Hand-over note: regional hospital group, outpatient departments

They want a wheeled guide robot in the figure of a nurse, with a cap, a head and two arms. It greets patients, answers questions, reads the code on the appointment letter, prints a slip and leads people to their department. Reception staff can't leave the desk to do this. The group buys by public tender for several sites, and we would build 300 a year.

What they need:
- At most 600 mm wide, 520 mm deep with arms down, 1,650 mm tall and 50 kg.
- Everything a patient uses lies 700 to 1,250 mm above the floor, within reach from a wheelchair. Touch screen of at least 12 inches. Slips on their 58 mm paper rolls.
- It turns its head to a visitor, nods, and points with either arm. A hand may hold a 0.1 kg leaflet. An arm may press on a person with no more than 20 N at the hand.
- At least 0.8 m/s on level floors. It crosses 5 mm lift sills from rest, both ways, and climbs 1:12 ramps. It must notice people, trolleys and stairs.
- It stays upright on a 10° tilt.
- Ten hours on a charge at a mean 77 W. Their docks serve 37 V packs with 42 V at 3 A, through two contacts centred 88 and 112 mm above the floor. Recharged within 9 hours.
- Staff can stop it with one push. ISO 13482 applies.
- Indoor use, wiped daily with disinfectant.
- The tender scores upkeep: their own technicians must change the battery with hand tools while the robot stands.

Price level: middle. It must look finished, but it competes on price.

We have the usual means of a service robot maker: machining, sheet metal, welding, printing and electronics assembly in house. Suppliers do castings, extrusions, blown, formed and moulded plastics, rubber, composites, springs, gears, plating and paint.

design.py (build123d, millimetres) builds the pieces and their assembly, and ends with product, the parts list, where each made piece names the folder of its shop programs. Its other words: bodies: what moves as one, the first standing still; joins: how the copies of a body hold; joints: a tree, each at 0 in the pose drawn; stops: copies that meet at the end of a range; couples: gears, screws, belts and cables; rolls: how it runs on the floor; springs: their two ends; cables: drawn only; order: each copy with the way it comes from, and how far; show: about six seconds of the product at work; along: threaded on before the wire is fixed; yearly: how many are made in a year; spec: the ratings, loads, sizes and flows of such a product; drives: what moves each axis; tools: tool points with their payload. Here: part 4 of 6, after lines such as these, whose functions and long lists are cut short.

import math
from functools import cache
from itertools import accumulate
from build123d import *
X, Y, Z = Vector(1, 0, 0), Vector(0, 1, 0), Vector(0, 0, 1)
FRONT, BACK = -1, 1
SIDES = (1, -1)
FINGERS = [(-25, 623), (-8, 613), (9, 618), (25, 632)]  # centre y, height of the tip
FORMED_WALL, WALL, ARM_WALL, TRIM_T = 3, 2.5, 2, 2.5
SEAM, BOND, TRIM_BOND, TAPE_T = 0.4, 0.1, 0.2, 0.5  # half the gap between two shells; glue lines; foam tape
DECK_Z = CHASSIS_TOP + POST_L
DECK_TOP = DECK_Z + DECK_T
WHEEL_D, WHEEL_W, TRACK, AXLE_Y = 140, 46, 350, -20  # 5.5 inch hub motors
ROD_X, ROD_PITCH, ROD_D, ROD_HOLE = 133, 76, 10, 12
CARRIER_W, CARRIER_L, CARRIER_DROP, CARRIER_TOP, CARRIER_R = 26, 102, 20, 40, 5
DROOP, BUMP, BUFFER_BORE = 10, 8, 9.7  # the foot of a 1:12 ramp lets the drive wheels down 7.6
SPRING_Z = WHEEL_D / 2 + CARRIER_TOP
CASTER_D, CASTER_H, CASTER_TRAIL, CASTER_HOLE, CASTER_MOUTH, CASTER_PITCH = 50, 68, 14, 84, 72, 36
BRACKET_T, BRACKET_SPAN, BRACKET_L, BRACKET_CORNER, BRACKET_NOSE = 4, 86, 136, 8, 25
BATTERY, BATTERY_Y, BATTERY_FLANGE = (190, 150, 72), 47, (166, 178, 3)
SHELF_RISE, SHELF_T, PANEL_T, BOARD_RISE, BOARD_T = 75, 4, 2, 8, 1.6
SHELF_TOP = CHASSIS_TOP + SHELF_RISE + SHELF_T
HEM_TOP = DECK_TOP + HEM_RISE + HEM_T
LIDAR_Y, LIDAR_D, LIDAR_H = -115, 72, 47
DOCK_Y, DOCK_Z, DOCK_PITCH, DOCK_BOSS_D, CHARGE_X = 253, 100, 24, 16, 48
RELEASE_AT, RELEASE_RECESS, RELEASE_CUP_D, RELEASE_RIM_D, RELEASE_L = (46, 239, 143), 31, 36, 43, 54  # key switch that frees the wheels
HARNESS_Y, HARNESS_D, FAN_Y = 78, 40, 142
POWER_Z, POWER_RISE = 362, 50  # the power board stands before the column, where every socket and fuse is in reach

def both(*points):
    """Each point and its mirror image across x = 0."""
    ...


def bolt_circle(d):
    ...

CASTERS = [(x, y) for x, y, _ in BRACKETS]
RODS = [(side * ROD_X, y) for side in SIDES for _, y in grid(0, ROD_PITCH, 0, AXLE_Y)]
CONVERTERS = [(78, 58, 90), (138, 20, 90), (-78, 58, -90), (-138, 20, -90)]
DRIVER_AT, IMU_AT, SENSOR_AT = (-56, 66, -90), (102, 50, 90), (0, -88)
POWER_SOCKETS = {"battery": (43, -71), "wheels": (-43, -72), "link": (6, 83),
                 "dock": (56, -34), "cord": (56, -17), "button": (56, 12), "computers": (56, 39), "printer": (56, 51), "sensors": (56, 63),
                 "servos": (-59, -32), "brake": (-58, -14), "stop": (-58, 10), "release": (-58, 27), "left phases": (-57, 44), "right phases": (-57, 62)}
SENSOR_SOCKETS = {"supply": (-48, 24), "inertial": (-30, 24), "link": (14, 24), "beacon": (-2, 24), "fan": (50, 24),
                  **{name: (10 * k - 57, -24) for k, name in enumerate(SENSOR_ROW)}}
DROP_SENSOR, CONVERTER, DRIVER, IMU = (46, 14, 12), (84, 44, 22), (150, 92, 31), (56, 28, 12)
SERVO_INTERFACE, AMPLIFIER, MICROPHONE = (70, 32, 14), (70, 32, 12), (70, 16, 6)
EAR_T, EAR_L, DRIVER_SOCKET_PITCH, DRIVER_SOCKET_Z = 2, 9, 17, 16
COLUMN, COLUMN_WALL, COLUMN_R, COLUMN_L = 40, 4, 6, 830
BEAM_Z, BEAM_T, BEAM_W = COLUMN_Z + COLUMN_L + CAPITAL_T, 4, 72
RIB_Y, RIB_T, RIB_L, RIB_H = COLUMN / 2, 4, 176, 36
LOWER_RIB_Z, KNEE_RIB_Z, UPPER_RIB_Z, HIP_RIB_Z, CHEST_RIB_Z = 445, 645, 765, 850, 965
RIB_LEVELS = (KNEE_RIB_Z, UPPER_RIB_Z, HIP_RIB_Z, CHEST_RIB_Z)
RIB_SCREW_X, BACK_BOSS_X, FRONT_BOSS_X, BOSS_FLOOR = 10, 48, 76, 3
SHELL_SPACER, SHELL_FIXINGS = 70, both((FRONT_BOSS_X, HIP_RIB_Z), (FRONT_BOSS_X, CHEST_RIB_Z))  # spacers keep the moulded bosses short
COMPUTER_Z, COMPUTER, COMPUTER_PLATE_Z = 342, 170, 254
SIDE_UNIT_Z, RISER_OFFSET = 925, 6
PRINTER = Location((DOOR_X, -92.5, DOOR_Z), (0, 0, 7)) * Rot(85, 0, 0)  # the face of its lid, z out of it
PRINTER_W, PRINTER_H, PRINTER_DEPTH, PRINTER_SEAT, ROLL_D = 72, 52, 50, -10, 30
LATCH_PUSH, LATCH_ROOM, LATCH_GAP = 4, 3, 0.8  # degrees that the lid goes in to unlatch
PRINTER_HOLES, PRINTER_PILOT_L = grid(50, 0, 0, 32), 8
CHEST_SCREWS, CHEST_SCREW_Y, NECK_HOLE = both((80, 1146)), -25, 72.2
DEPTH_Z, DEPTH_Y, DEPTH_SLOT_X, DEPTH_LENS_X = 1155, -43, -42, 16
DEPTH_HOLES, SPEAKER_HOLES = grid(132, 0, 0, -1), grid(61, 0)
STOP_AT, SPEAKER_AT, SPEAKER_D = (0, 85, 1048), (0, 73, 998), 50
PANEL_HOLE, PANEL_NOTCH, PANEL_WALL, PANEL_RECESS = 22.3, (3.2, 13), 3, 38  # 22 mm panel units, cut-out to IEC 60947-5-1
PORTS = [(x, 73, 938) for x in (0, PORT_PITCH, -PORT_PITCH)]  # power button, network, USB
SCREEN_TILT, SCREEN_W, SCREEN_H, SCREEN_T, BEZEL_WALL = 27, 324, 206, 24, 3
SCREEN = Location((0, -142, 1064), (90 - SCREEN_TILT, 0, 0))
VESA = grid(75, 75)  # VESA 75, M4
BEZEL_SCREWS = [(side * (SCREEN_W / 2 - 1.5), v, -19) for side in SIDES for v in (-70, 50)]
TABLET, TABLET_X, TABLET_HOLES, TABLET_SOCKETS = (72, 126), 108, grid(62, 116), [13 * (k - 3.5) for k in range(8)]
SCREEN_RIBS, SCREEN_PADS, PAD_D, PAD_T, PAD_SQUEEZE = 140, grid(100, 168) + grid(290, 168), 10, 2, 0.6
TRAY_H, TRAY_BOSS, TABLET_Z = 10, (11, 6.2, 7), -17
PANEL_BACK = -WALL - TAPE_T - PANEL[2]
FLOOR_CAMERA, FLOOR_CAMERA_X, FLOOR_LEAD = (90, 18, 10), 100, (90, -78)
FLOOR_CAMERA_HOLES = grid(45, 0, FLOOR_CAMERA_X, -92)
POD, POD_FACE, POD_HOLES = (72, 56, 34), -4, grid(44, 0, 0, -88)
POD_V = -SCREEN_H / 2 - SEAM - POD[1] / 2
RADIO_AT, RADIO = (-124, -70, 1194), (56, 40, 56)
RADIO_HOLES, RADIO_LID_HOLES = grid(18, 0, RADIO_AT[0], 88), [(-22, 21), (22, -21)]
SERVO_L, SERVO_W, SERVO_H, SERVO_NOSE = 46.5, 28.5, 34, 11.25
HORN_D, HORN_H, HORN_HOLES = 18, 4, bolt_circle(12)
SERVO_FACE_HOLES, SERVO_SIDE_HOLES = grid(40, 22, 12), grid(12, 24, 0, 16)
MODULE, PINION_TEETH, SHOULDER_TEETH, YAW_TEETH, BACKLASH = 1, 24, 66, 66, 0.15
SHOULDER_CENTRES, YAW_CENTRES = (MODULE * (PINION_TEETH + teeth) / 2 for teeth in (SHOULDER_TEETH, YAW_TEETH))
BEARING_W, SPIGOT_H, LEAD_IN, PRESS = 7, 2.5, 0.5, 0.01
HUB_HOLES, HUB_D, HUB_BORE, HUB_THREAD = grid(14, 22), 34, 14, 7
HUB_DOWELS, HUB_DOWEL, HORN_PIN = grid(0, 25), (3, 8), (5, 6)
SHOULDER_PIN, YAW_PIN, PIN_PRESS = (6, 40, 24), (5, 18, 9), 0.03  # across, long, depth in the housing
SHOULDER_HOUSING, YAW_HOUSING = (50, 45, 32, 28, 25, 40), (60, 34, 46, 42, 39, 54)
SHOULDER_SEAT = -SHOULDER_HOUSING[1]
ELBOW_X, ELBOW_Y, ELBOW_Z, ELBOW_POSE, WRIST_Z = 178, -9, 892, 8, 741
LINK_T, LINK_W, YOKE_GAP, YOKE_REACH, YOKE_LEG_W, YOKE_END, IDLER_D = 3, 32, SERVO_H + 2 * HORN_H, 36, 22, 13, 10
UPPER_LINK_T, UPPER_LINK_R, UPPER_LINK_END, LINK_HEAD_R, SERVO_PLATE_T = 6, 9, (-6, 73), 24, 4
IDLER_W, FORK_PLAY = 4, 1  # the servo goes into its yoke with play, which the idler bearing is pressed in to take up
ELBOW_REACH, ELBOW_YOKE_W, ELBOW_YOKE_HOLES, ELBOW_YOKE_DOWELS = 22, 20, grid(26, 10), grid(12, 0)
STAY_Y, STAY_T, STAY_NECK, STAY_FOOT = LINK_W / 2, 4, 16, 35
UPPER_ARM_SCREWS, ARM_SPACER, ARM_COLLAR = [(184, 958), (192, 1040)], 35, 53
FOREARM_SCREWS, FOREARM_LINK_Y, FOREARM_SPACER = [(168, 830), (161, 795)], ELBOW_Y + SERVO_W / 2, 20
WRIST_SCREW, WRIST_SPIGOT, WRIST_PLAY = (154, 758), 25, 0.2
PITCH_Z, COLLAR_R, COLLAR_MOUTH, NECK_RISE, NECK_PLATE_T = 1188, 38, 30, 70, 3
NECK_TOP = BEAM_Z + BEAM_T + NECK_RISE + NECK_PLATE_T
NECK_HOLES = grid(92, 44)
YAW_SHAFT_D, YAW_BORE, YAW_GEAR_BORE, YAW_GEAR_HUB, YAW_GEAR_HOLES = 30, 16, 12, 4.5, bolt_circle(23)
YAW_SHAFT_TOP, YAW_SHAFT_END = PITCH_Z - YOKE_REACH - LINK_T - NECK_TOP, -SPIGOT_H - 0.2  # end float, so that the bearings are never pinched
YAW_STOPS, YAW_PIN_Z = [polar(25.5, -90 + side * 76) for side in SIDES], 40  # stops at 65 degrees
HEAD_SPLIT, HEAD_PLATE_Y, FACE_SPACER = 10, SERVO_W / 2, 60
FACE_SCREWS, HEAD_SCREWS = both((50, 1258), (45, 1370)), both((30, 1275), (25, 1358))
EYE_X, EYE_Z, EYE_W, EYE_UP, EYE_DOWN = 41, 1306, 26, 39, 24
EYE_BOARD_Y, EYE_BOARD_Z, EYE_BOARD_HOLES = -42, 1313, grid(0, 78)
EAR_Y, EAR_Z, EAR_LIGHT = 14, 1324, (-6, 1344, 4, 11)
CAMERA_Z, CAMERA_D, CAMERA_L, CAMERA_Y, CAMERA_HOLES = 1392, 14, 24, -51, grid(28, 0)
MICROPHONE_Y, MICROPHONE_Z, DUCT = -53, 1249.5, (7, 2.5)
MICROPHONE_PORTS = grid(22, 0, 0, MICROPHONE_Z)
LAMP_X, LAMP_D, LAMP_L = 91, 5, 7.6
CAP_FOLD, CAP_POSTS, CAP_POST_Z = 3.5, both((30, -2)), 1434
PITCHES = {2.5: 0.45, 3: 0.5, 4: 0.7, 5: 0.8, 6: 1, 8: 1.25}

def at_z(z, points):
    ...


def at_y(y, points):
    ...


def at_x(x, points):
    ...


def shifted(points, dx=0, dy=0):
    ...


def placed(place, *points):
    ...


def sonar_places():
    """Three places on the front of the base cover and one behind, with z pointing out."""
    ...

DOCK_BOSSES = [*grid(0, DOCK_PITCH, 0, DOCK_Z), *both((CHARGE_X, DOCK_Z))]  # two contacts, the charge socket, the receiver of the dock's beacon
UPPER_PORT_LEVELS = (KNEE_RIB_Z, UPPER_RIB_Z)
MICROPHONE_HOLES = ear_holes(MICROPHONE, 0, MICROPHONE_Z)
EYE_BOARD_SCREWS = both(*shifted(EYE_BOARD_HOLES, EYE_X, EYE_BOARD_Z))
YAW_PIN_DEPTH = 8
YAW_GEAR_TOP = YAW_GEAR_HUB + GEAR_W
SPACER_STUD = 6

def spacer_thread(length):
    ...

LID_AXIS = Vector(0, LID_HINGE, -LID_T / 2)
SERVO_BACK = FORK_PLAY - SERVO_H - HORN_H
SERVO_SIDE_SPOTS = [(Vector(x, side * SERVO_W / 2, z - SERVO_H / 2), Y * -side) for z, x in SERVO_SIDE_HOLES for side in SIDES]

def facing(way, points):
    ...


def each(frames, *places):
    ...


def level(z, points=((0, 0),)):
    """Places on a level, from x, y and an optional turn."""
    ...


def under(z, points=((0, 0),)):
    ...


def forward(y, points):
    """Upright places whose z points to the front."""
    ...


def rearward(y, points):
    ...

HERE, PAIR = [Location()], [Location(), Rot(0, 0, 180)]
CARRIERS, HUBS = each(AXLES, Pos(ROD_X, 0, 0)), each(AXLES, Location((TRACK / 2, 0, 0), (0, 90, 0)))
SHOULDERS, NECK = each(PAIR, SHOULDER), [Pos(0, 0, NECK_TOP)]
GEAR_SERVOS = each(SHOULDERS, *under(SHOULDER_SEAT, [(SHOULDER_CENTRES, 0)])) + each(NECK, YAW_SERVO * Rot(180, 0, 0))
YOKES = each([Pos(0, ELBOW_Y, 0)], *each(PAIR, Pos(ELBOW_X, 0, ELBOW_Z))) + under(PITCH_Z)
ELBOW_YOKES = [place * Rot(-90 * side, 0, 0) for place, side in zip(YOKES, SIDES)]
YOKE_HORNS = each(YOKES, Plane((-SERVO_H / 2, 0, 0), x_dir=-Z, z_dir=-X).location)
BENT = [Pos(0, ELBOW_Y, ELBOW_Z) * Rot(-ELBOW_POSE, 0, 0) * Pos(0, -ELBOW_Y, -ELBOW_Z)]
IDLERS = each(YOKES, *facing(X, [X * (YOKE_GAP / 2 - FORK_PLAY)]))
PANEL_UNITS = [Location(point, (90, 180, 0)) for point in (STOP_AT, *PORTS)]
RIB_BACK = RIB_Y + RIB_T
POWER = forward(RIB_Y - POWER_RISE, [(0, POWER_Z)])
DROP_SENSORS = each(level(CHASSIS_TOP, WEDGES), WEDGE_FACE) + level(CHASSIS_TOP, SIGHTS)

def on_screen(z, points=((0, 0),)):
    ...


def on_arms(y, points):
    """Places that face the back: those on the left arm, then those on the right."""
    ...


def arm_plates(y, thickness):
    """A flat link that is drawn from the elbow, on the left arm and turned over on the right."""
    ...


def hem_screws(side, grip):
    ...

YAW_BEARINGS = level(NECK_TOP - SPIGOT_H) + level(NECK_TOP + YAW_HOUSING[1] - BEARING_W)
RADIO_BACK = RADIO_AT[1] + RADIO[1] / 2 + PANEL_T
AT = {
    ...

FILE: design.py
    "Yoke dowel": each(ELBOW_YOKES, *level(ELBOW_REACH, ELBOW_YOKE_DOWELS)) + each(YOKES[2:], *level(YOKE_REACH, HUB_DOWELS)),
    "Yoke screw": each(ELBOW_YOKES, *under(ELBOW_REACH, ELBOW_YOKE_HOLES)) + each(YOKES[2:], *under(YOKE_REACH, HUB_HOLES)),
    "Elbow servo": each(BENT, *YOKE_HORNS[:2]),
    "Elbow servo horn": YOKE_HORNS[:2],
    "Pitch servo": YOKE_HORNS[2:],
    "Pitch servo horn": YOKE_HORNS[2:],
    "Horn pin": each(YOKE_HORNS, *level(HORN_H - 1.8)),
    "Horn screw": each(YOKE_HORNS, *level(HORN_H + LINK_T, HORN_HOLES)),
    "Idler outer ring": IDLERS,
    "Idler inner ring": IDLERS,
    "Idler screw": each(IDLERS, *level(IDLER_W)),
    "Forearm link": each(BENT, *arm_plates(FOREARM_LINK_Y, SERVO_PLATE_T)),
    "Forearm link screw": each(BENT, *on_arms(FOREARM_LINK_Y + SERVO_PLATE_T, [(ELBOW_X + x, ELBOW_Z - z) for x, z in SERVO_SIDE_HOLES])),
    "Neck spacer": level(BEAM_Z + BEAM_T, NECK_HOLES),
    "Neck plate": level(NECK_TOP - NECK_PLATE_T),
    "Neck plate screw": level(NECK_TOP, NECK_HOLES),
    "Yaw housing": NECK,
    "Yaw housing screw": under(NECK_TOP - NECK_PLATE_T, bolt_circle(YAW_HOUSING[5])),
    "Yaw bearing outer ring": YAW_BEARINGS,
    "Yaw bearing inner ring": YAW_BEARINGS,
    "Yaw spacer": level(NECK_TOP - SPIGOT_H + BEARING_W),
    "Yaw shaft": NECK,
    "Yaw stop pin": each(NECK, *level(YAW_HOUSING[1] - YAW_PIN[2], YAW_STOPS), *forward(YAW_PIN_DEPTH - HUB_D / 2, [(0, YAW_PIN_Z)])),
    "Yaw gear": under(NECK_TOP + YAW_SHAFT_END),
    "Yaw gear screw": under(NECK_TOP + YAW_SHAFT_END - YAW_GEAR_TOP, YAW_GEAR_HOLES),
    "Cable bush": level(NECK_TOP + YAW_SHAFT_END - YAW_GEAR_TOP),
    "Neck grommet": level(NECK_TOP + YAW_SHAFT_TOP),
    "Head plate": rearward(HEAD_PLATE_Y, [(0, PITCH_Z)]),
    "Head plate screw": rearward(HEAD_PLATE_Y + SERVO_PLATE_T, shifted(SERVO_SIDE_HOLES, 0, PITCH_Z)),
    "Microphone array": rearward(MICROPHONE_Y, [(0, MICROPHONE_Z)]),
    "Microphone gasket": forward(MICROPHONE_Y, MICROPHONE_PORTS),
    "Microphone screw": rearward(MICROPHONE_Y + EAR_T, MICROPHONE_HOLES),
    "Lower skirt front": HERE,
    "Lower skirt back": HERE,
    "Upper skirt front": HERE,
    "Upper skirt back": HERE,
    "Hem front saddle": HERE,
    "Hem back saddle": HERE,
    "Lower front saddle": HERE,
    "Lower back saddle": HERE,
    "Knee front saddle": HERE,
    "Knee back saddle": HERE,
    "Upper front saddle": HERE,
    "Upper back saddle": HERE,
    "Left lower seam strip": HERE,
    "Right lower seam strip": HERE,
    "Left upper seam strip": HERE,
    "Right upper seam strip": HERE,
    "V trim front": HERE,
    "V trim back": HERE,
    "Hip band front": HERE,
    "Hip band back": HERE,
    "Printer door": HERE,
    "Chest trim": HERE,
    "Jewel": HERE,
    "Chest front": HERE,
    "Chest back": HERE,
    "Shell insert": rearward(RIB_Y - SHELL_SPACER, SHELL_FIXINGS),
    "Shell spacer": rearward(RIB_Y - SHELL_SPACER, SHELL_FIXINGS),
    "Shell spacer screw": rearward(RIB_BACK, SHELL_FIXINGS),
    "Front shell screw": rearward(RIB_BACK, both(*((FRONT_BOSS_X, z) for z in (LOWER_RIB_Z, *UPPER_PORT_LEVELS)))),
    "Back shell screw": rearward(RIB_BACK + BOSS_FLOOR, both(*((BACK_BOSS_X, z) for z in (LOWER_RIB_Z, *RIB_LEVELS)))),
    "Front hem screw": hem_screws(FRONT, BRACKET_T),
    "Back hem screw": hem_screws(BACK, BOSS_FLOOR),
    "Chest insert": rearward(CHEST_SCREW_Y, CHEST_SCREWS),
    "Chest screw": rearward(CHEST_SCREW_Y + BOSS_FLOOR, CHEST_SCREWS),
    "Printer": [PRINTER],
    "Printer lid": [PRINTER],
    "Printer screw": each([PRINTER], *under(PRINTER_SEAT - PANEL_T, PRINTER_HOLES)),
    "Depth camera": [Pos(0, DEPTH_Y, DEPTH_Z)],
    "Depth camera screw": rearward(DEPTH_Y + EAR_T, shifted(DEPTH_HOLES, 0, DEPTH_Z)),
    "Speaker": rearward(SPEAKER_AT[1], [SPEAKER_AT[::2]]),
    "Speaker screw": forward(SPEAKER_AT[1] - EAR_T, shifted(SPEAKER_HOLES, *SPEAKER_AT[::2])),
    "Emergency stop button": PANEL_UNITS[:1],
    "Power button": PANEL_UNITS[1:2],
    "Network socket": PANEL_UNITS[2:3],
    "USB socket": PANEL_UNITS[3:],
    "Panel nut": each(PANEL_UNITS, *under(-PANEL_WALL)),
    "Neck collar": each(PAIR, *level(PITCH_Z)),
    "Screen back": [SCREEN],
    "Screen bezel": [SCREEN],
    "Screen screw": on_screen(WALL - SCREEN_T, VESA),
    "Bezel screw": each([SCREEN], *facing(X, BEZEL_SCREWS[:2]), *facing(-X, BEZEL_SCREWS[2:])),
    "Screen tape": on_screen(-WALL),
    "Touch screen": on_screen(-WALL - TAPE_T),
    "Screen pad": on_screen(PANEL_BACK - PAD_T + PAD_SQUEEZE, SCREEN_PADS),
    "Interaction computer": on_screen(TABLET_Z, [(TABLET_X, 0)]),
    "Interaction computer screw": on_screen(TABLET_Z + BOARD_T, shifted(TABLET_HOLES, TABLET_X)),
    "Floor camera": on_screen(-SCREEN_T),
    "Floor camera screw": on_screen(WALL - SCREEN_T, FLOOR_CAMERA_HOLES),
    "Scanner pod": [SCREEN],
    "Code reader": on_screen(POD_FACE - PANEL_T, [(0, POD_V)]),
    "Code reader lens": on_screen(POD_FACE - PANEL_T - 8, [(0, POD_V)]),
    "Scanner frame": on_screen(POD_FACE - PANEL_T, [(0, POD_V)]),
    "Radio box": HERE,
    "Radio module": [Pos(Vector(RADIO_AT) - Y * (RADIO[1] / 2 - WALL))],
    "Radio lid": forward(RADIO_BACK, [RADIO_AT[::2]]),
    "Radio lid screw": rearward(RADIO_BACK, shifted(RADIO_LID_HOLES, *RADIO_AT[::2])),
    "Pod screw": on_screen(WALL - SCREEN_T, POD_HOLES + RADIO_HOLES),
    "Left upper arm front": HERE,
    "Left upper arm back": HERE,
    "Left forearm front": BENT,
    "Left forearm back": BENT,
    "Left hand": BENT,
    "Right upper arm front": HERE,
    "Right upper arm back": HERE,
    "Right forearm front": BENT,
    "Right forearm back": BENT,
    "Right hand": BENT,
    "Elbow ring A": PAIR,
    "Elbow ring B": PAIR,
    "Upper arm insert": on_arms(STAY_Y - ARM_SPACER, UPPER_ARM_SCREWS),
    "Upper arm spacer": on_arms(STAY_Y - ARM_SPACER, UPPER_ARM_SCREWS),
    "Upper arm screw": on_arms(STAY_Y + STAY_T + BOSS_FLOOR, UPPER_ARM_SCREWS),
    "Forearm insert": each(BENT, *on_arms(FOREARM_LINK_Y - FOREARM_SPACER, FOREARM_SCREWS)),
    "Forearm spacer": each(BENT, *on_arms(FOREARM_LINK_Y - FOREARM_SPACER, FOREARM_SCREWS)),
    "Wrist insert": each(BENT, *on_arms(FOREARM_LINK_Y, [WRIST_SCREW])),
    "Forearm screw": each(BENT, *on_arms(FOREARM_LINK_Y + SERVO_PLATE_T + BOSS_FLOOR, [*FOREARM_SCREWS, WRIST_SCREW])),
    "Face shell": HERE,
    "Face insert": rearward(HEAD_PLATE_Y - FACE_SPACER, FACE_SCREWS) + rearward(EYE_BOARD_Y, EYE_BOARD_SCREWS),
    "Face spacer": rearward(HEAD_PLATE_Y - FACE_SPACER, FACE_SCREWS),
    "Head back": HERE,
    "Cap": HERE,
    "Left ear": HERE,
    "Right ear": HERE,
    "Left eye lens": HERE,
    "Left pupil": HERE,
    "Left ear light": HERE,
    "Right eye lens": HERE,
    "Right pupil": HERE,
    "Right ear light": HERE,
    "Ear lamp": [place for side in SIDES for place in facing(X * side, at_x(side * LAMP_X, [EAR_LIGHT[:2]]))],
    "Mouth grille": HERE,
    "Badge": HERE,
    "Eye board": forward(EYE_BOARD_Y + BOARD_T, both((EYE_X, EYE_BOARD_Z))),
    "Eye board screw": rearward(EYE_BOARD_Y + BOARD_T, EYE_BOARD_SCREWS),
    "Camera": forward(CAMERA_Y, [(0, CAMERA_Z)]),
    "Camera screw": rearward(CAMERA_Y + BOARD_T, shifted(CAMERA_HOLES, 0, CAMERA_Z)),
    "Face screw": rearward(HEAD_PLATE_Y + SERVO_PLATE_T, FACE_SCREWS),
    "Head back screw": rearward(HEAD_PLATE_Y + SERVO_PLATE_T + BOSS_FLOOR, HEAD_SCREWS),
    "Cap screw": level(CAP_POST_Z + BOSS_FLOOR, CAP_POSTS),
}


# ---------------------------------------------------------------- the product
STEEL, ALLOY, SHEET_ALLOY, NYLON = "mild steel S235", "aluminium 6061-T6", "aluminium 5052-H32", "PA12"
STRONG_STEEL = "structural steel S355"
WHITE, PINK, GREY, BLACK, GREEN = "#f1f0ed paint", "#d4689a paint", "dark grey paint", "black plastic", "green plastic"
ZINC, BRIGHT, RUBBER = "zinc steel", "aluminium", "black rubber"
HUB_MOTOR_NAME = "5.5 inch brushless hub motor 36 V 150 W, 3 N m rated, with tyre, Hall sensors and 1024 line encoder"
SERVO_NAME = "bus servo 12 V 2.3 A, metal gears 250:1, 1.5 N m rated, 4.1 N m stall, 12 bit magnetic encoder"
CASTER_NAME, YAW_BEARING_NAME = "swivel caster 50 mm, 14 mm trail, 40 kg", "sealed ball bearing 6806 30 x 42 x 7"
READER_NAME, PRINTER_NAME = "QR code reader module, USB 5 V 1 W", "panel thermal printer for 58 mm paper, 9 V 2 A, its lid on a push-push latch"
STUB_BEARING_NAME, ENCODER_NAME = "flanged ball bearing F685ZZ 5 x 11 x 5", "absolute magnetic ring encoder, 12 bit, for the 12 V servo bus"


def made(folder, material, finish):
    return {"folder": folder, "material": material, "finish": finish}


def bought(name, material, finish, grams, **more):
    return {"bought": name, "material": material, "finish": finish, "grams": grams, **more}


def thread(d, start, way, length, pitch=None, male=False):
    return {"male": male, "d": d, "pitch": pitch or PITCHES[d], "from": list(start), "to": list(Vector(start) + way * length)}


def spacer(d, length):
    return bought(f"hexagon spacer M{d} x {length}, male and female", "steel", ZINC, round(0.02 * d * d * length),
                  threads=[thread(d, (0, 0, 0), -Z, SPACER_STUD, male=True), thread(d, (0, 0, length), -Z, spacer_thread(length))])


PANEL_THREAD = [thread(22, (0, 0, 0), -Z, 12, 1, True)]
PANEL_NUT = bought("panel nut M22 x 1", "brass", "nickel", 5, threads=[thread(22, (0, 0, 0), Z, 4, 1)])
SERVO_CASE = bought(SERVO_NAME, "aluminium", "black paint", 78, threads=[
    *(thread(2.5, p, -Z, 6) for p in at_z(0, SERVO_FACE_HOLES)), *(thread(2.5, p, way, 5) for p, way in SERVO_SIDE_SPOTS), thread(3, (0, 0, SERVO_BACK), Z, 7)])
SERVO_HORN = bought(SERVO_NAME, "steel", "steel", 8, threads=[thread(2.5, p, -Z, HORN_H - 0.4) for p in at_z(HORN_H, HORN_HOLES)])


def share(k, parts, *names):
    """The k-th of so many equal shares of each piece's copies."""
    return [f"{name}-{i + 1}" for name in names for i in range(k * len(AT[name]) // parts, (k + 1) * len(AT[name]) // parts)]


def every(*names):
    return share(0, 1, *names)


def place_of(copy):
    name, _, number = copy.rpartition("-")
    return AT[name][int(number) - 1]


def axis_of(copy):
    return Plane(place_of(copy)).z_dir


def hinge(name, on, moves, at, axis, **more):
    return {"name": name, "type": "hinge", "on": on, "moves": moves, "at": list(at), "axis": list(axis), **more}


def drive(joint, fixed, moving, rated, peak, speed):
    return {"joint": joint, "by": [fixed, moving], "rated": rated, "peak": peak, "speed": speed, "brake": False}


FORKS = every("Elbow yoke", "Yoke")
BODIES = {
    "frame": [],
    "printer door": every("Printer lid", "Printer door"),
    "yaw pinion": ["Yaw servo horn-1", *share(2, 3, "Pinion", "Pinion screw")],
    "neck": [*every("Yaw shaft", "Yaw bearing inner ring", "Yaw spacer", "Yaw gear", "Yaw gear screw", "Cable bush", "Neck grommet", "Yoke", "Pitch servo horn"),
             *share(2, 3, "Yaw stop pin", "Yoke dowel", "Yoke screw", "Horn pin", "Horn screw", "Idler outer ring")],
    "head": [*every("Pitch servo", "Head plate", "Head plate screw", "Microphone array", "Microphone gasket", "Microphone screw", "Face shell", "Face insert", "Face spacer", "Head back", "Cap", "Badge",
                    "Left ear", "Right ear", "Left ear light", "Right ear light", "Left eye lens", "Right eye lens", "Left pupil", "Right pupil",
                    "Ear lamp", "Mouth grille", "Eye board", "Eye board screw", "Camera", "Camera screw", "Face screw", "Head back screw", "Cap screw"),
             *share(2, 3, "Idler inner ring", "Idler screw")],
}

# Ranges are those that the controller allows, and the hard stops lie just past them
JOINTS = [hinge("neck yaw", "frame", "neck", (0, 0, NECK_TOP + YAW_HOUSING[1] / 2), Z, range=[-60, 60]),
          hinge("yaw pinion", "frame", "yaw pinion", place_of("Yaw servo-1").position, Z),
          hinge("neck pitch", "neck", "head", (0, 0, PITCH_Z), X, range=[-15, 15]),
          hinge("printer door", "frame", "printer door", (PRINTER * Pos(LID_AXIS)).position, Plane(PRINTER).x_dir, range=[-LATCH_PUSH, 90], holds_by=["Printer-1", "Printer lid-1"])]
COUPLES = [{"follows": "yaw pinion", "drive": "neck yaw", "ratio": -YAW_TEETH / PINION_TEETH, "between": ["Pinion-3", "Yaw gear-1"]}]
# Peak torques, and the yaw's rated torque, are set by the drives' current limits; the shoulders' torques are set by their clutches
DRIVES = [drive("neck yaw", "Yaw servo-1", "Yaw servo horn-1", 1, 3, 60), drive("neck pitch", "Pitch servo-1", "Pitch servo horn-1", 1.5, 3, 45)]
# Every screw and spacer in a metal thread without a lock nut is set with medium thread lock, which is not listed as a join
# Those that pass through an ABS shell or go into its inserts have a dry nylon patch instead, since liquid thread lock cracks ABS
JOINS = [
    ["Column-1", "Column foot-1", "weld"], ["Column-1", "Column capital-1", "weld"],  # MIG fillet welds, in a jig that holds both plates by their holes
    *([gusset, other, "weld"] for gusset in every("Gusset") for other in ("Column-1", "Column foot-1")),
    *([stop, rod, "press"] for name in ("Droop stop", "Bump stop") for stop, rod in zip(every(name), every("Guide rod"))),
    *([clamp, rib, "glue"] for clamp, rib in zip(every("Cable clamp"), every("Rib")[::2])),  # by its own pad of adhesive foam
    *([copy, fork, "press"] for name in ("Idler outer ring", "Horn pin") for copy, fork in zip(every(name), FORKS)),
    *([dowel, "Column capital-1", "press"] for dowel in every("Capital dowel")),
    *([copy, "Yaw housing-1", "press"] for copy in (*every("Yaw bearing outer ring"), "Yaw stop pin-1", "Yaw stop pin-2")),
    *([copy, "Yaw shaft-1", "press"] for copy in (*every("Yaw bearing inner ring"), *share(2, 3, "Yaw stop pin", "Yoke dowel"))),
    ["Cable bush-1", "Yaw gear-1", "snap"], ["Neck grommet-1", "Yoke-1", "snap"], ["Harness grommet-1", "Deck-1", "snap"],
    *([insert, f"{shell}-1", "press"] for shell, inserts in (("Hip band front", share(0, 2, "Shell insert")), ("Face shell", every("Face insert")),
                                                             ("Chest front", share(1, 2, "Shell insert") + every("Chest insert"))) for insert in inserts),  # pressed in hot
    # Saddles and trims are bonded for good; sonars, reader and radio lie in silicone and the display on tape, which are cut to change them
    ["Elbow ring A-1", "Left upper arm front-1", "glue"], ["Elbow ring B-1", "Left upper arm back-1", "glue"],
    ["Elbow ring B-2", "Right upper arm front-1", "glue"], ["Elbow ring A-2", "Right upper arm back-1", "glue"],
    *([sonar, f"Base cover {half}-1", "glue"] for sonar, half in zip(every("Ultrasonic sensor"), ("front", "front", "front", "back"))),
    ["Neck collar-1", "Chest back-1", "glue"], ["Neck collar-2", "Chest front-1", "glue"],
    *([copy, f"{shell}-1", "glue"] for shell, names in {
        "Base cover back": ("Dock insulator",),
        "Lower skirt front": ("Hem front saddle", "Lower front saddle", "Left lower seam strip", "Right lower seam strip", "V trim front"),
        "Lower skirt back": ("Hem back saddle", "Lower back saddle", "V trim back"),
        "Upper skirt front": ("Knee front saddle", "Upper front saddle", "Left upper seam strip", "Right upper seam strip"),
        "Upper skirt back": ("Knee back saddle", "Upper back saddle"), "V trim front": ("Jewel",),
        "Printer lid": ("Printer door",), "Chest front": ("Chest trim",),
        "Screen tape": ("Screen bezel", "Touch screen"), "Screen back": ("Screen pad",),
        "Scanner pod": ("Code reader",), "Code reader": ("Scanner frame",), "Radio box": ("Radio module",),
        "Face shell": ("Left eye lens", "Right eye lens", "Left ear", "Right ear", "Ear lamp", "Mouth grille"), "Microphone array": ("Microphone gasket",),
        "Left eye lens": ("Left pupil",), "Right eye lens": ("Right pupil",),
        "Left ear": ("Left ear light",), "Right ear": ("Right ear light",), "Cap": ("Badge",)}.items() for copy in every(*names)),
]
STOPS = [{"joint": "printer door", "at": -LATCH_PUSH, "between": ["Printer lid-1", "Printer-1"]}]
SPRINGS, WHEELS, TOOLS = [], [], []

for k, (hand, side) in enumerate(zip(("left", "right"), SIDES)):
    n, own = k + 1, hand.capitalize()
    carrier, wheel, pinion, arm, forearm = (f"{hand} {body}" for body in ("carrier", "wheel", "pinion", "upper arm", "forearm"))
    swing = axis_of(f"Shoulder shaft-{n}") * -side
    BODIES |= {
        carrier: share(k, 2, "Wheel carrier", "Carrier bush", "Hub motor stator", "Axle clamp", "Axle clamp screw"),
        wheel: share(k, 2, "Hub motor rotor", "Tyre"),
        pinion: [f"Shoulder servo horn-{n}", f"Pinion bearing inner ring-{n}", *share(k, 3, "Pinion", "Pinion screw")],
        # Gear and linings turn with the arm up to 3.5 N m; above that they slip, and the ring encoder still gives the arm's angle
        arm: [*share(k, 2, "Shoulder shaft", "Shaft liner", "Shoulder bearing inner ring", "Bearing spacer", "Clutch shim", "Clutch plate", "Friction washer", "Shoulder gear",
                     "Encoder ring", "Disc spring", "Clutch nut", "Upper arm link", "Arm hub screw", "Elbow servo horn", "Elbow ring A", "Elbow ring B",
                     "Stay dowel", "Elbow stay", "Stay screw", "Elbow yoke", "Upper arm insert", "Upper arm spacer", "Upper arm screw"),
              *share(k, 3, "Yoke dowel", "Yoke screw", "Horn pin", "Horn screw", "Idler outer ring"), *every(f"{own} upper arm front", f"{own} upper arm back")],
        forearm: [*share(k, 2, "Elbow servo", "Forearm link", "Forearm link screw", "Forearm insert", "Forearm spacer", "Wrist insert", "Forearm screw"), *share(k, 3, "Idler inner ring", "Idler screw"),
                  *every(f"{own} forearm front", f"{own} forearm back", f"{own} hand")],
    }
    JOINTS += [
        {"name": f"{hand} suspension", "type": "slide", "on": "frame", "moves": carrier, "at": [*RODS[2 * k], WHEEL_D / 2], "axis": [0, 0, 1], "range": [-DROOP, BUMP]},
        hinge(wheel, carrier, wheel, HUBS[k].position, X),
        # The controller leaves out the poses in which a bent elbow would bring the hand against the body
        hinge(f"{hand} shoulder", "frame", arm, SHOULDERS[k].position, swing, range=[-20, 100]),
        hinge(pinion, "frame", pinion, GEAR_SERVOS[k].position, swing),
        hinge(f"{hand} elbow", arm, forearm, YOKES[k].position, -X, range=[-ELBOW_POSE, 90 - ELBOW_POSE]),
    ]
    COUPLES.append({"follows": pinion, "drive": f"{hand} shoulder", "ratio": -SHOULDER_TEETH / PINION_TEETH, "between": [f"Pinion-{n}", f"Shoulder gear-{n}"]})
    DRIVES += [drive(wheel, f"Hub motor stator-{n}", f"Hub motor rotor-{n}", 3, 6, 820),
               drive(f"{hand} shoulder", f"Shoulder servo-{n}", f"Shoulder servo horn-{n}", 3.5, 3.5, 60),
               drive(f"{hand} elbow", f"Elbow servo-{n}", f"Elbow servo horn-{n}", 1.5, 1.5, 60)]
    JOINS += [*([bush, f"Wheel carrier-{n}", "glue"] for bush in share(k, 2, "Carrier bush")),  # with retaining compound
              *([copy, f"Shoulder housing-{n}", "press"] for copy in share(k, 2, "Shoulder bearing outer ring", "Shoulder stop pin")),
              *([ring, f"Shoulder shaft-{n}", "press"] for ring in share(k, 2, "Shoulder bearing inner ring", "Shaft liner")),
              *([dowel, f"Upper arm link-{n}", "press"] for dowel in share(k, 2, "Stay dowel")),
              *([dowel, f"Elbow stay-{n}", "press"] for dowel in share(k, 3, "Yoke dowel")),
              *([insert, f"{own} {limb.lower()} front-1", "press"] for limb in ("Upper arm", "Forearm") for insert in share(k, 2, f"{limb} insert")),
              [f"Pinion bearing outer ring-{n}", f"Pinion bridge-{n}", "press"],
              [f"Pinion bearing inner ring-{n}", f"Pinion-{n}", "glue"], [f"Encoder ring-{n}", f"Clutch plate-{2 * n}", "glue"]]  # with retaining compound
    STOPS += [{"joint": f"{hand} suspension", "at": at, "between": [f"Wheel carrier-{n}", f"{stop}-{2 * n}"]} for at, stop in ((-DROOP, "Droop stop"), (BUMP, "Bump stop"))]
    SPRINGS += [{"copy": f"Suspension spring-{i + 1}", "from": [carrier, [*RODS[i], SPRING_Z]], "to": ["frame", [*RODS[i], DECK_Z]]} for i in (2 * k, 2 * k + 1)]
    WHEELS.append([wheel, f"Tyre-{n}"])
    TOOLS.append({"on": f"{own} hand-1", "at": list((BENT[0] * Pos(side * 124, FINGERS[1][0], FINGERS[1][1] + 5)).position), "payload_kg": 0.1})  # a leaflet

for k, (x, y) in enumerate(CASTERS):
    fork, wheel = f"caster {k + 1} fork", f"caster {k + 1} wheel"
    BODIES |= {fork: [f"Caster fork-{k + 1}"], wheel: [f"Caster wheel-{k + 1}"]}
    JOINTS += [hinge(f"caster {k + 1} swivel", "frame", fork, (x, y, CASTER_H - 5), Z), hinge(wheel, fork, wheel, (x, y + CASTER_TRAIL, CASTER_D / 2), X)]
    WHEELS.append([wheel, f"Caster wheel-{k + 1}"])


# ---------------------------------------------------------------- order of assembly
def put(copies, way, travel=40, **more):
    """One step; a piece's name stands for all of its copies."""
    return [{"put": every(copies) if isinstance(copies, str) else copies, "from": [round(v, 6) for v in way], "travel": travel, **more}]


def fit(copies, travel=25, sense=1):
    """Steps that bring copies in along their own axes."""
    ways = {}
    for copy in every(copies) if isinstance(copies, str) else copies:
        ways.setdefault(tuple(round(v, 6) + 0 for v in axis_of(copy) * sense), []).append(copy)
    return [step for way, some in ways.items() for step in put(some, way, travel)]


def group(name, way, travel, *steps):
    """Builds a group aside and puts it in."""
    return [{"group": name, "steps": sum(steps, [])}, *put([f"@{name}"], way, travel)]


def caster_steps(k):
    """Each screw comes in by an open end of the bracket, and the fork is swivelled away from it for the key."""
    along = Plane(AT["Caster bracket"][k]).y_dir
    return [*put(share(k, 4, "Caster bracket"), Z), *put(share(k, 4, "Caster plate", "Caster fork", "Caster wheel"), -Z),
            *({"put": [screw], "path": [[0, 0, -8], list(along * 50 * end)]} for screw, end in zip(share(k, 4, "Caster screw"), (FRONT, BACK) * 2))]


def pinion_steps(k, servo):
    return fit(servo, 40, -1) + fit(share(k, 3, "Servo screw"), 12) + fit(share(k, 3, "Pinion"), 15) + fit(share(k, 3, "Pinion screw"), 15)


def shoulder_steps(k):
    out = axis_of(f"Shoulder shaft-{k + 1}")
    rings = ("Shoulder bearing outer ring", "Shoulder bearing inner ring")
    plates, linings = share(k, 2, "Clutch plate"), share(k, 2, "Friction washer")
    stack = [*share(k, 2, "Clutch shim"), plates[0], linings[0], *share(k, 2, "Shoulder gear"), linings[1], plates[1], *share(k, 2, "Encoder ring", "Disc spring", "Clutch nut")]
    return [*group(f"shoulder hub {k + 1}", out, 60, put(share(k, 2, "Shoulder housing"), out), put(share(2 * k, 4, *rings), -out),
                   put(share(k, 2, "Bearing spacer"), out, 60), put(share(2 * k + 1, 4, *rings), out), put(share(k, 2, "Shoulder stop pin"), out),
                   put(share(k, 2, "Shoulder shaft"), out, 100), put(share(k, 2, "Shaft liner"), out, 100)),
            *fit(share(k, 2, "Shoulder housing screw")), *pinion_steps(k, share(k, 2, "Shoulder servo", "Shoulder servo horn")),
            *(step for copy in stack for step in put([copy], -out, 35)), *fit(share(k, 2, "Bridge spacer"), 12),
            *group(f"pinion bridge {k + 1}", -out, 15, put(share(k, 2, "Pinion bridge"), out), put(share(k, 2, "Pinion bearing outer ring", "Pinion bearing inner ring"), -out)),
            *fit(share(k, 2, "Bridge screw"), 15), *put(share(k, 2, "Encoder head"), -out, 15), *fit(share(k, 2, "Encoder screw"), 12)]


def yoke_steps(k, way, *servo):
    return [*put(share(k, 3, "Yoke dowel"), way), *put([FORKS[k]], way), *fit(share(k, 3, "Yoke screw")), *sum(servo, []),
            *fit(share(k, 3, "Horn pin"), 10), *fit(share(k, 3, "Horn screw"), 10),
            *fit(share(k, 3, "Idler outer ring", "Idler inner ring"), 10), *fit(share(k, 3, "Idler screw"), 15)]


def arm_steps(k):
    back = axis_of("Forearm screw-1")
    servo = group(f"elbow servo {k + 1}", -Y, 50, put(share(k, 2, "Elbow servo", "Elbow servo horn"), Z), put(share(k, 2, "Forearm link"), back), fit(share(k, 2, "Forearm link screw")))
    return group(f"arm {k + 1}", axis_of(f"Shoulder shaft-{k + 1}"), 40, put(share(k, 2, "Upper arm link"), Z), fit(share(k, 2, "Stay dowel")),
                 group(f"elbow {k + 1}", Y, 20, put(share(k, 2, "Elbow stay"), Y), yoke_steps(k, -Y, servo)), fit(share(k, 2, "Stay screw")))


def arm_shell_steps(k, own):
    """The forearm is closed first, then the upper arm over its dome."""
    back = axis_of("Forearm screw-1")
    return [*group(f"forearm front {k + 1}", -back, 80, put(f"{own} forearm front", Y), fit(share(k, 2, "Forearm insert", "Wrist insert")), fit(share(k, 2, "Forearm spacer"))),
            *put(f"{own} hand", back), *put(f"{own} forearm back", back, 60), *fit(share(k, 2, "Forearm screw"), 40),
            *group(f"upper arm front {k + 1}", -Y, 170, put(f"{own} upper arm front", Y), fit(share(k, 2, "Upper arm insert"), 30), fit(share(k, 2, "Upper arm spacer"), 30)),
            *put(f"{own} upper arm back", Y, 60), *fit(share(k, 2, "Upper arm screw"), 40)]


def rib_screws(name, *levels):
    return [copy for copy in every(name) if round(place_of(copy).position.Z) in levels]


def shell_steps(levels, name, front, back):
    """A front shell is screwed to its ribs from behind; the back shell then closes it."""
    return [*group(f"{name} front", -Y, 260, *front), *fit(rib_screws("Front shell screw", *levels) + rib_screws("Shell spacer screw", *levels)),
            *group(f"{name} back", Y, 260, *back), *fit(rib_screws("Back shell screw", *levels), 110)]


# The chassis lies on a stand until the rim is on, and two clamps draw the deck down on the springs while it is screwed on
# Each cable is laid with its unit, before the shells close; those through the hollow shafts get their plug housings afterwards
ORDER = [
    {"put": ["Chassis plate-1"]},
    *(step for k in range(len(CASTERS)) for step in group(f"caster {k + 1}", Z, 90, caster_steps(k))),
    *fit("Bracket washer"), *fit("Bracket screw"), *fit("Sensor wedge"), *fit("Wedge screw"),
    *fit("Drop sensor", 12), *fit("Wedge sensor screw", 12), *fit("Drop sensor screw"), *fit("Deck post"),
    # The carrier is the gauge for its rods: their screws float in the plates, and are tightened while it stands at their end of the travel
    *(step for k in range(2) for step in group(f"wheel {k + 1}", Z, 170, put(share(k, 2, "Wheel carrier"), Z), put(share(k, 2, "Carrier bush"), -Z, 60),
                                               put(share(k, 2, "Hub motor stator", "Hub motor rotor", "Tyre"), Z, 50), put(share(k, 2, "Axle clamp"), Z),
                                               fit(share(k, 2, "Axle clamp screw"), 45), put(share(k, 2, "Guide rod"), Z, 80), put(share(k, 2, "Droop stop"), -Z))),
    *fit("Chassis screw"),
    *fit("Bump stop", 100), *fit("Bump tube", 100), *fit("Suspension spring", 100), *fit("Shelf spacer"), *fit("Seam post"), *fit("Seam post screw", 45),
    *group("deck", Z, 40, put("Deck", Z),
           group("column", Z, 40, put("Column foot", Z), put("Column", Z), put("Gusset", Z), put("Column capital", Z)),
           [{"put": share(k, 2, "Column bolt"), "path": [[0, 0, 30], [-side * 200, 0, 0]]} for k, side in enumerate(SIDES)],
           fit("Column nut"), fit("Harness grommet"), fit("Lidar"), fit("Lidar screw"), fit("Inertial sensor"), fit("Inertial sensor screw")),
    *fit("Deck screw"), *fit("Cover spacer"), *fit("Hem spacer"), *put("Bottom rim", -Z, 70), *fit("Rim screw"), *fit("Anti-tip foot", 10),
    *fit("Hem plate", 820), *fit("Hem screw"), *fit("Hem angle"), *fit("Hem angle screw"),
    *fit(every("Servo converter", "Computer converter", "Printer converter", "Sensor converter")), *fit("Converter screw"),
    *fit("Sensor board spacer"), *fit("Sensor board"), *fit("Sensor board screw"), *fit("Fan"), *fit("Fan screw"),
    *put("Computer plate", Z), *fit("Rib"), *fit("Rib screw"), *fit("Cable clamp"),
    *fit("Computer spacer"), *fit("Navigation computer"), *fit("Computer screw"), *fit("Power board spacer"), *fit("Power board", 40), *fit("Power board screw"),
    *fit("Servo interface"), *fit("Amplifier"), *fit("Side unit screw"), *put("Screen bracket", -Y), *fit("Screen bracket screw"),
    *fit("Capital dowel"), *group("shoulders", Z, 60, put("Shoulder beam", Z), shoulder_steps(0), shoulder_steps(1)), *fit("Beam screw"), *fit("Neck spacer"),
    *group("neck", Z, 80, put("Neck plate", Z),
           group("yaw hub", Z, 30, put("Yaw housing", Z), put(share(0, 2, "Yaw bearing outer ring", "Yaw bearing inner ring"), -Z), put("Yaw spacer", Z),
                 put(share(1, 2, "Yaw bearing outer ring", "Yaw bearing inner ring"), Z), put("Yaw shaft", Z, 60), fit("Yaw stop pin")),
           fit("Yaw housing screw"), pinion_steps(2, every("Yaw servo", "Yaw servo horn")), fit("Yaw gear"), fit("Yaw gear screw"), put("Cable bush", -Z),
           yoke_steps(2, Z, fit("Neck grommet", 60), put(every("Pitch servo", "Pitch servo horn"), Z, 50)),
           fit("Head plate"), fit("Head plate screw")),
    *fit("Neck plate screw"),
    *shell_steps([HIP_RIB_Z], "hip band", [put("Hip band front", Y), fit(share(0, 2, "Shell insert")), fit(every("Printer", "Printer lid"), 40, -1), fit("Printer screw"),
                                           put("Printer door", axis_of("Printer-1")), fit(share(0, 2, "Shell spacer"))],
                 [put("Hip band back", Y)]),
    *shell_steps(UPPER_PORT_LEVELS, "upper skirt",
                 [put("Upper skirt front", Y), put(every("Knee front saddle", "Upper front saddle"), Y), put(every("Left upper seam strip", "Right upper seam strip"), Y)],
                 [put("Upper skirt back", Y), put(every("Knee back saddle", "Upper back saddle"), -Y)]),
    *shell_steps([CHEST_RIB_Z], "chest", [put("Chest front", Y), fit(share(1, 2, "Shell insert") + every("Chest insert")), put("Chest trim", -Y, 100),
                                          put("Depth camera", Y, 70), fit("Depth camera screw"), put(["Neck collar-2"], Y, 50), fit(share(1, 2, "Shell spacer"))],
                 [put("Chest back", Y), put("Speaker", -Y), fit("Speaker screw"), fit(every("Emergency stop button", "Power button", "Network socket", "USB socket"), 40),
                  fit("Panel nut", 35), put(["Neck collar-1"], -Y, 50)]),
    *fit("Chest screw", 110),
    *arm_steps(0), *arm_steps(1), *fit("Arm hub screw"), *arm_shell_steps(0, "Left"), *arm_shell_steps(1, "Right"),
    *put(["Elbow ring A-1", "Elbow ring B-2"], -Y), *put(["Elbow ring B-1", "Elbow ring A-2"], Y),
    *group("screen back", axis_of("Screen back-1"), 60, fit("Screen back"), fit("Interaction computer"), fit("Interaction computer screw"),
           group("scanner", -axis_of("Screen back-1"), 40, fit("Scanner pod"), fit(every("Code reader", "Code reader lens"), 50), fit("Scanner frame")),
           group("radio", -axis_of("Screen back-1"), 4, put("Radio box", Y), put("Radio module", Y, 60), put("Radio lid", Y), fit("Radio lid screw")),
           fit("Pod screw"), fit("Floor camera", 25, -1), fit("Floor camera screw"), fit("Screen pad")),
    *fit("Screen screw"), *group("screen", axis_of("Screen back-1"), 60, fit("Screen bezel"), fit("Screen tape", 40, -1), fit("Touch screen", 40, -1)), *fit("Bezel screw"),
    *group("face", -Y, 120, put("Face shell", Y), fit("Face insert"), put(every("Left eye lens", "Right eye lens", "Mouth grille"), Y), put(every("Left pupil", "Right pupil"), -Y),
           group("microphones", Y, 70, fit("Microphone array"), fit("Microphone gasket")), fit("Microphone screw"), fit("Ear lamp", 15, -1),
           put("Eye board", Y, 70), fit("Eye board screw"), put("Camera", Y), fit("Camera screw"), fit("Face spacer")),
    *fit("Face screw"), *put("Head back", Y, 120), *fit("Head back screw", 100),
    *put("Left ear", X), *put("Right ear", -X), *put("Left ear light", X), *put("Right ear light", -X),
    *put("Cap", Z, 70), *fit("Cap screw", 60), *put("Badge", -Y),
    # What is serviced most goes on last: battery and shelf slide in from behind, and their screws and the covers' are reached through the hem plate
    {"put": ["Battery-1"], "path": [[0, 0, 38], [0, 300, 0]]},
    *({"put": share(k, 2, "Battery screw"), "path": [[0, 0, 260], [-side * 250, 0, 0]]} for k, side in enumerate(SIDES)),
    *group("shelf", Y, 320, fit("Board shelf"), fit("Wheel driver"), fit("Driver screw")),
    *fit("Shelf screw", 125),
    *group("base front", -Y, 340, put("Base cover front", Z), fit(every("Ultrasonic sensor")[:3], 25, -1)),
    *group("base back", Y, 200, put("Base cover back", Z), fit(every("Ultrasonic sensor")[3:], 25, -1),
           group("dock", Y, 80, put("Dock insulator", Y), fit("Dock contact"), fit("Contact screw"), fit("Contact nut"), fit("Charge socket"), fit("Charge socket nut"),
                 fit("Beacon receiver"), fit("Beacon receiver nut"), fit("Wheel release switch", 75), fit("Release switch nut", 60))),
    *({"put": share(k, 2, "Cover screw"), "path": [[0, 0, 70], [0, side * 200, 0]]} for k, side in enumerate((FRONT, BACK))),
    *group("lower skirt front", -Y, 260, put("Lower skirt front", Y), put(every("Hem front saddle", "Lower front saddle"), Y),
           put(every("Left lower seam strip", "Right lower seam strip"), Y), put("V trim front", -Y, 120), put("Jewel", -Y)),
    *fit(rib_screws("Front shell screw", LOWER_RIB_Z) + every("Front hem screw")),
    *group("lower skirt back", Y, 260, put("Lower skirt back", Y), put(every("Hem back saddle", "Lower back saddle"), -Y), put("V trim back", Y, 120)),
    *fit(rib_screws("Back shell screw", LOWER_RIB_Z) + every("Back hem screw"), 110),
]


# ---------------------------------------------------------------- harness
# A cable holds supply, return and signal cores in one sheath (the dock contacts', the eyes', the ears' and the ground lead are single wires); its keyed plugs are not drawn
# Power cores by the cable's diameter: 8 has 2.5 mm2, 7 has 1.5, 5 has 1, 4 has 0.5, and 3 and 2.5 have 0.34
POWER_LEAD, SIGNAL_LEAD, STOP_LEAD = "#b3261e plastic", RUBBER, "#e0b400 plastic"
SENSOR_TOP, BEFORE_BOARD, PLUG_H = HEM_TOP + BOARD_RISE + BOARD_T, RIB_Y - POWER_RISE - 30, 9
OVER_SHELF, OVER_DECK, UNDER_HEM, OVER_HEM, OVER_BEAM = SHELF_TOP + DRIVER_SOCKET_Z, DECK_TOP + 10, HEM_TOP - 17, HEM_TOP + 44, BEAM_Z + 14
RISER_Y, PORT_Y, PORT_Z = RIB_BACK + RISER_OFFSET, RIB_BACK + BOARD_RISE + 18, COMPUTER_Z - 74
TABLET_EDGE = TABLET_X - TABLET[0] / 2


def cable(d, finish, *way):
    """Straight runs between corners, with bends of five diameters where there is room. A name changes the body that carries the cable."""
    body, corners = "frame", []
    for item in way:
        if isinstance(item, str):
            body = item
        else:
            corners.append((body, Vector(item)))
    runs = [b - a for (_, a), (_, b) in zip(corners, corners[1:])]
    ways = [run.normalized() for run in runs]
    turns = [0, *(math.tan(math.radians(a.get_angle(b)) / 2) for a, b in zip(ways, ways[1:])), 0]
    radii = [min(5 * d, (run.length - 1) / max(a + b, 0.01)) for run, a, b in zip(runs, turns, turns[1:])]
    through = [(*corners[0], ways[0])]
    for k, (body, corner) in enumerate(corners[1:-1], 1):
        back = min(radii[k - 1], radii[k]) * turns[k]
        through += [(body, corner - ways[k - 1] * back, ways[k - 1]), (body, corner + ways[k] * back, ways[k])] if back > 0.2 else [(body, corner, ways[k])]
    through.append((*corners[-1], ways[-1]))
    return {"d": d, "finish": finish, "through": [[body, list(point), list(heading)] for body, point, heading in through]}


def spanning(first, second):
    """Two runs of one cable, which bends freely between them."""
    return {**first, "through": first["through"] + second["through"]}


def on_side(side, *points):
    return [Vector(side * x, y, z) for x, y, z in points]


def power_socket(name, dx, dy, height=PLUG_H):
    x, y = POWER_SOCKETS[name]
    return placed(POWER[0], (x + dx, y + dy, BOARD_T + height))[0]


def from_power(name, dx=2, dy=0):
    """Straight out of a socket of the power board."""
    socket = power_socket(name, dx, dy)
    return [socket, Vector(socket.X, BEFORE_BOARD, socket.Z)]


def round_plate(lead, z, y):
    """From the power board round the nearer edge of the computer plate, and back to y."""
    x = math.copysign(RIB_L / 2 + 14, lead[0].X)
    return [*lead, (x, BEFORE_BOARD, z), (x, y, z)]


def into_base(lead, z, x, dy, low):
    """On down through its place in the grommet."""
    return [*round_plate(lead, z, HARNESS_Y + dy), (x, HARNESS_Y + dy, z), (x, HARNESS_Y + dy, low)]


def to_converter(k, z):
    socket, (x, y, _) = converter_socket(k, BACK)
    return [(x, y, z), socket]


def heavy_lead(plug, x, dy):
    """From the lower edge of the power board back under the hem plate, and down through the grommet."""
    return [plug, *at_z(UNDER_HEM, [(plug.X, plug.Y), (plug.X, 30), (x, HARNESS_Y + dy)]), (x, HARNESS_Y + dy, OVER_SHELF)]


def over_plate(lead, x):
    """From the power board up beside the column, and over the computer plate to its place on the ribs."""
    z = lead[0].Z
    return [*lead, *on_side(math.copysign(1, lead[0].X), (86, BEFORE_BOARD, z), (86, 0, z), (34, 0, 430), (34, 0, 468), (34, RISER_Y + 8, 530)), (x, RISER_Y + 6, 560), (x, RISER_Y, 600)]


def release_terminal(dx, dz, y):
    """From y back to a terminal on the end of the release switch."""
    x, seat, z = RELEASE_AT
    return [(x + dx, y, z + dz), (x + dx, seat - RELEASE_L, z + dz)]


def converter_socket(k, end):
    x, y, _ = CONVERTERS[k]
    y += end * (CONVERTER[0] - 2 * EAR_L) / 4
    return [(x, y, HEM_TOP + CONVERTER[2]), (x, y, OVER_HEM)]


def driver_socket(k, y):
    """From y forward into a socket of the wheel driver."""
    x = DRIVER_AT[0] + (2 - k) * DRIVER_SOCKET_PITCH
    return at_z(OVER_SHELF, [(x, y), (x, DRIVER_AT[1] + DRIVER[0] / 2 - EAR_L)])


def computer_port(x):
    return [(x, PORT_Y, PORT_Z), (x, PORT_Y + 18, PORT_Z)]


def riser(x):
    """Up behind the navigation computer, then along the ribs."""
    return [(x, PORT_Y + 18, 310), (x, PORT_Y + 18, 460), (x, RISER_Y, 520)]


def past_beam(x, wider=0):
    """A thick cable swings wider, so that its bend clears the beam's cut edge."""
    return [(x, RISER_Y, CHEST_RIB_Z), *at_y(43 + wider, [(x, 995), (x, OVER_BEAM + wider)])]


def to_sensor_board(name, x, y=-36):
    u, v = SENSOR_SOCKETS[name]
    u, v, height = SENSOR_AT[0] + u + 2, SENSOR_AT[1] + v, SENSOR_TOP + (22 if v > 0 else 28)
    return [(x, y, height), (u, v, height), (u, v, SENSOR_TOP + 6)]


def over_deck(name, x):
    """From the front of the base round the deck's edge, and up behind the lidar."""
    side = math.copysign(1, x)
    return [(x + side * 80, -142, 130), *at_z(OVER_DECK, [(x + side * 80, -142), (x + side * 35, -118), (x + side * 30, -78), (x, -62), (x, -36)]), *to_sensor_board(name, x)]


def from_behind(name, x):
    """From the back of the base over the deck, and past the column."""
    return [(x, 165, OVER_DECK), (x, 90, OVER_DECK), (x, 90, 230), (x, -28, 230), *to_sensor_board(name, x, -28)]


def drop_lead(sensor, name, x):
    """The inner rear ones pass below the level of the release switch."""
    start = placed(sensor, (0, 0, DROP_SENSOR[2]), (0, 0, 60))
    if sensor.position.Y < 0:
        return [*start, *over_deck(name, x)]
    return [*start, *[(math.copysign(22, x), 212, 112)] * (abs(sensor.position.X) < BATTERY[0] / 2), *from_behind(name, x)]


def to_screen(k):
    """Through the screen's pedestal to the k-th socket of the interaction computer."""
    lane, socket = 3.5 * (k - 3.5), TABLET_SOCKETS[k]
    return placed(SCREEN, (-8, lane, -70), *at_z(-14, [(-8, lane), (22, lane), (54, socket), (TABLET_EDGE, socket)]))


def bus_socket(k, reach):
    z = SIDE_UNIT_Z + (k - 2) * (SERVO_INTERFACE[0] - 2 * EAR_L) / 5
    return [(COLUMN / 2 + SERVO_INTERFACE[2], 0, z), (reach, 0, z)]


def hub_socket(k):
    x = (k - 1.5) * (MICROPHONE[0] - 2 * EAR_L) / 4
    return [(x, MICROPHONE_Y + MICROPHONE[2], MICROPHONE_Z), (x, -22, MICROPHONE_Z)]


def panel_plug(at):
    x, y, z = at
    return [(x, y - 45, z), (x, y - 30, z)]


def sonar_lead(k):
    return placed(sonar_places()[k], (0, 0, -16), (0, 0, -28))


LINK_PLUG = power_socket("link", 10, 0)
YAW_SOCKET_Z, BUS_SOCKET = NECK_TOP + SERVO_H + 1.3, 16.5
SHOULDER_SOCKET = (SHOULDER_CENTRES + BUS_SOCKET, SHOULDER_SEAT + SERVO_H + 1.3)

CABLES = [
    # 37 V: pack, charger, wheel driver, converters, power button and stop loop; the leads to pack and driver unplug at the back of the base too
    cable(8, POWER_LEAD, *heavy_lead(power_socket("battery", -3.6, -17, 4), 9, -6), (78, 110, OVER_SHELF), (78, 178, OVER_SHELF), *at_z(80, [(78, 178), (78, BATTERY_Y + BATTERY[1] / 2)])),
    cable(8, POWER_LEAD, *heavy_lead(power_socket("wheels", 3.6, -16, 4), -2, -9), (30, 120, OVER_SHELF - 8), (30, 164, OVER_SHELF - 8), *driver_socket(0, 164)),
    *(cable(2.5, POWER_LEAD, *into_base(from_power("dock", 4 * k), 300 + 4 * k, 5 + 3 * k, 12, 140), (12 + 3 * k, 185, 140), (x, 212, z), (x, DOCK_Y - 19, z))
      for k, (x, z) in enumerate(DOCK_BOSSES[:2])),
    cable(4, POWER_LEAD, *into_base(from_power("cord"), 310, 13, 4, 142), (66, 130, 142), (66, 170, 142), (CHARGE_X, 200, DOCK_Z), (CHARGE_X, DOCK_Y - 19, DOCK_Z)),
    cable(5, POWER_LEAD, *round_plate(from_power("servos"), 284, 108), (78, 108, 284), *to_converter(0, 284)),
    cable(4, POWER_LEAD, *round_plate(from_power("computers"), 330, -20), *to_converter(1, 285)),
    cable(4, POWER_LEAD, *round_plate(from_power("printer"), 290, 102), (-78, 102, 290), *to_converter(2, 290)),
    cable(4, POWER_LEAD, *round_plate(from_power("sensors"), 276, 102), (-110, 102, 276), *to_converter(3, 276)),
    cable(4, POWER_LEAD, *over_plate(from_power("button"), 0), (0, RISER_Y, 900), *panel_plug(PORTS[0])),
    cable(3, STOP_LEAD, *over_plate(from_power("stop", 0, 4), -5), *past_beam(-5)[:2], *panel_plug(STOP_AT)),
    cable(2.5, STOP_LEAD, *into_base(from_power("brake", 0, 1), 300, -9, 10, 153), (-73, 130, 153), (-73, 155, 153), *driver_socket(3, 155)),
    cable(2.5, STOP_LEAD, *into_base(from_power("release", 0, 1), 305, 1, 13, 153), *release_terminal(0, 6, 150)),
    cable(4, SIGNAL_LEAD, LINK_PLUG, *at_y(BEFORE_BOARD - 14, [(LINK_PLUG.X, LINK_PLUG.Z), (LINK_PLUG.X, 285)]), *to_sensor_board("link", 0)[1:]),
    # Wheels: the motor cables run back beside the battery, and a branch of each plug goes through the release switch to its shorting relay
    *(cable(5, SIGNAL_LEAD, f"{hand} carrier", *on_side(side, (ROD_X - CARRIER_W / 2, AXLE_Y, WHEEL_D / 2), (101, AXLE_Y, WHEEL_D / 2)),
            "frame", (side * 101, y, 100), *driver_socket(k, y))
      for hand, side, k, y in (("left", 1, 1, 198), ("right", -1, 2, 188))),
    *(cable(4, POWER_LEAD, *driver_socket(k, y)[::-1], (-8, y + 24, RELEASE_AT[2] + 4), *at_z(RELEASE_AT[2], [(22, y + 24), (RELEASE_AT[0] - 10.5, y + 24)])) for k, y in ((1, 170), (2, 180))),
    *(cable(4, POWER_LEAD, *into_base(from_power(f"{hand} phases", 0, 4), z, x, 5, 146), *release_terminal(dx, 0, 150)) for hand, z, x, dx in (("left", 311, -2, -5), ("right", 317, 4, 5))),
    cable(3, SIGNAL_LEAD, *driver_socket(4, 155)[::-1], *at_z(153, [(-90, 155), (-90, 120), (-12, HARNESS_Y + 2)]), (-12, HARNESS_Y + 2, PORT_Z), computer_port(-12)[0]),
    # Sensors of the base
    *(cable(2.5, SIGNAL_LEAD, *sonar_lead(k), *over_deck(f"sonar {k + 1}", x)) for k, x in enumerate((-20, 25, -25))),
    cable(2.5, SIGNAL_LEAD, *sonar_lead(3), *from_behind("sonar 4", -23)),
    cable(2.5, SIGNAL_LEAD, (-CHARGE_X, DOCK_Y - 19, DOCK_Z), (-CHARGE_X, 215, DOCK_Z), *from_behind("beacon", -26)),
    *(cable(2.5, SIGNAL_LEAD, *drop_lead(sensor, f"drop {k + 1}", lane))
      for k, (sensor, lane) in enumerate(zip(DROP_SENSORS, (20, -16, 30, -30, 29, -29, 32, -32)))),
    cable(2.5, SIGNAL_LEAD, *at_z(DECK_TOP + IMU[2] + 1.3, [IMU_AT[:2], (26, 66)]), (26, 66, 227), (26, -26, 227), *to_sensor_board("inertial", 26, -26)),
    cable(2, POWER_LEAD, (23, FAN_Y - 30, 230), (23, -30, 230), *to_sensor_board("fan", 23, -30)),
    cable(4, POWER_LEAD, *converter_socket(3, FRONT), *to_sensor_board("supply", -70)),
    cable(3, SIGNAL_LEAD, *at_z(SENSOR_TOP + 5, [(18, SENSOR_AT[1]), (48, SENSOR_AT[1]), (48, PORT_Y + 18)]), *computer_port(48)[::-1]),
    cable(4, SIGNAL_LEAD, (12, LIDAR_Y + 34, OVER_DECK), (12, -38, OVER_DECK), (12, -38, 200), (34, -28, 236), (34, PORT_Y + 18, 236), *computer_port(34)[::-1]),
    # Up the column
    cable(5, POWER_LEAD, *converter_socket(1, FRONT), (105, PORT_Y + 18, PORT_Z), *computer_port(58)[::-1]),
    cable(5, POWER_LEAD, *converter_socket(1, FRONT), (100, 60, 285), *riser(10), *past_beam(10, 4), *to_screen(4)),
    cable(3, SIGNAL_LEAD, *computer_port(5), *riser(5), *past_beam(5), *to_screen(5)),
    cable(3, SIGNAL_LEAD, *computer_port(16), *riser(16), (16, RISER_Y, 905), *panel_plug(PORTS[1])),
    cable(3, SIGNAL_LEAD, *computer_port(-30), *riser(-30), *past_beam(-30), (-30, -42, OVER_BEAM), (-44, -42, 1100), (-50, -15, DEPTH_Z), (-50, DEPTH_Y + 9, DEPTH_Z)),
    cable(7, POWER_LEAD, *converter_socket(0, FRONT), (62, PORT_Y + 18, 295), (28, PORT_Y + 18, 340), *riser(28)[1:], (28, RISER_Y, 848), (62, 36, 890), *bus_socket(0, 62)[::-1]),
    cable(3, SIGNAL_LEAD, *computer_port(21), *riser(21), (21, RISER_Y, 880), (54, RISER_Y, 915), *bus_socket(1, 54)[::-1]),
    cable(4, POWER_LEAD, *converter_socket(2, FRONT), (-72, 62, 285), *riser(-25), (-25, RISER_Y, 720), (-25, -30, 750), (40, -30, 765),
          *placed(PRINTER, (26, -8, -PRINTER_DEPTH - 22), (26, -8, -PRINTER_DEPTH))),
    cable(3, SIGNAL_LEAD, *computer_port(-15), *riser(-15), *past_beam(-15),
          *placed(SCREEN, (-8, 0, -70), (-8, 0, -18), (-8, FLOOR_LEAD[1], -18), (FLOOR_LEAD[0] - 8, FLOOR_LEAD[1], -18), (FLOOR_LEAD[0] + 10, FLOOR_LEAD[1], -29),
                  (125, FLOOR_LEAD[1], -29), (125, FLOOR_CAMERA[1] - SCREEN_H / 2, -29))),
    # Chest and screen
    cable(3, SIGNAL_LEAD, *placed(PRINTER, (18, 8, -PRINTER_DEPTH), (18, 8, -PRINTER_DEPTH - 18)), (32, -22, 870), (28, -45, 900), (4, -62, 970), (4, -62, 1000), *to_screen(1)),
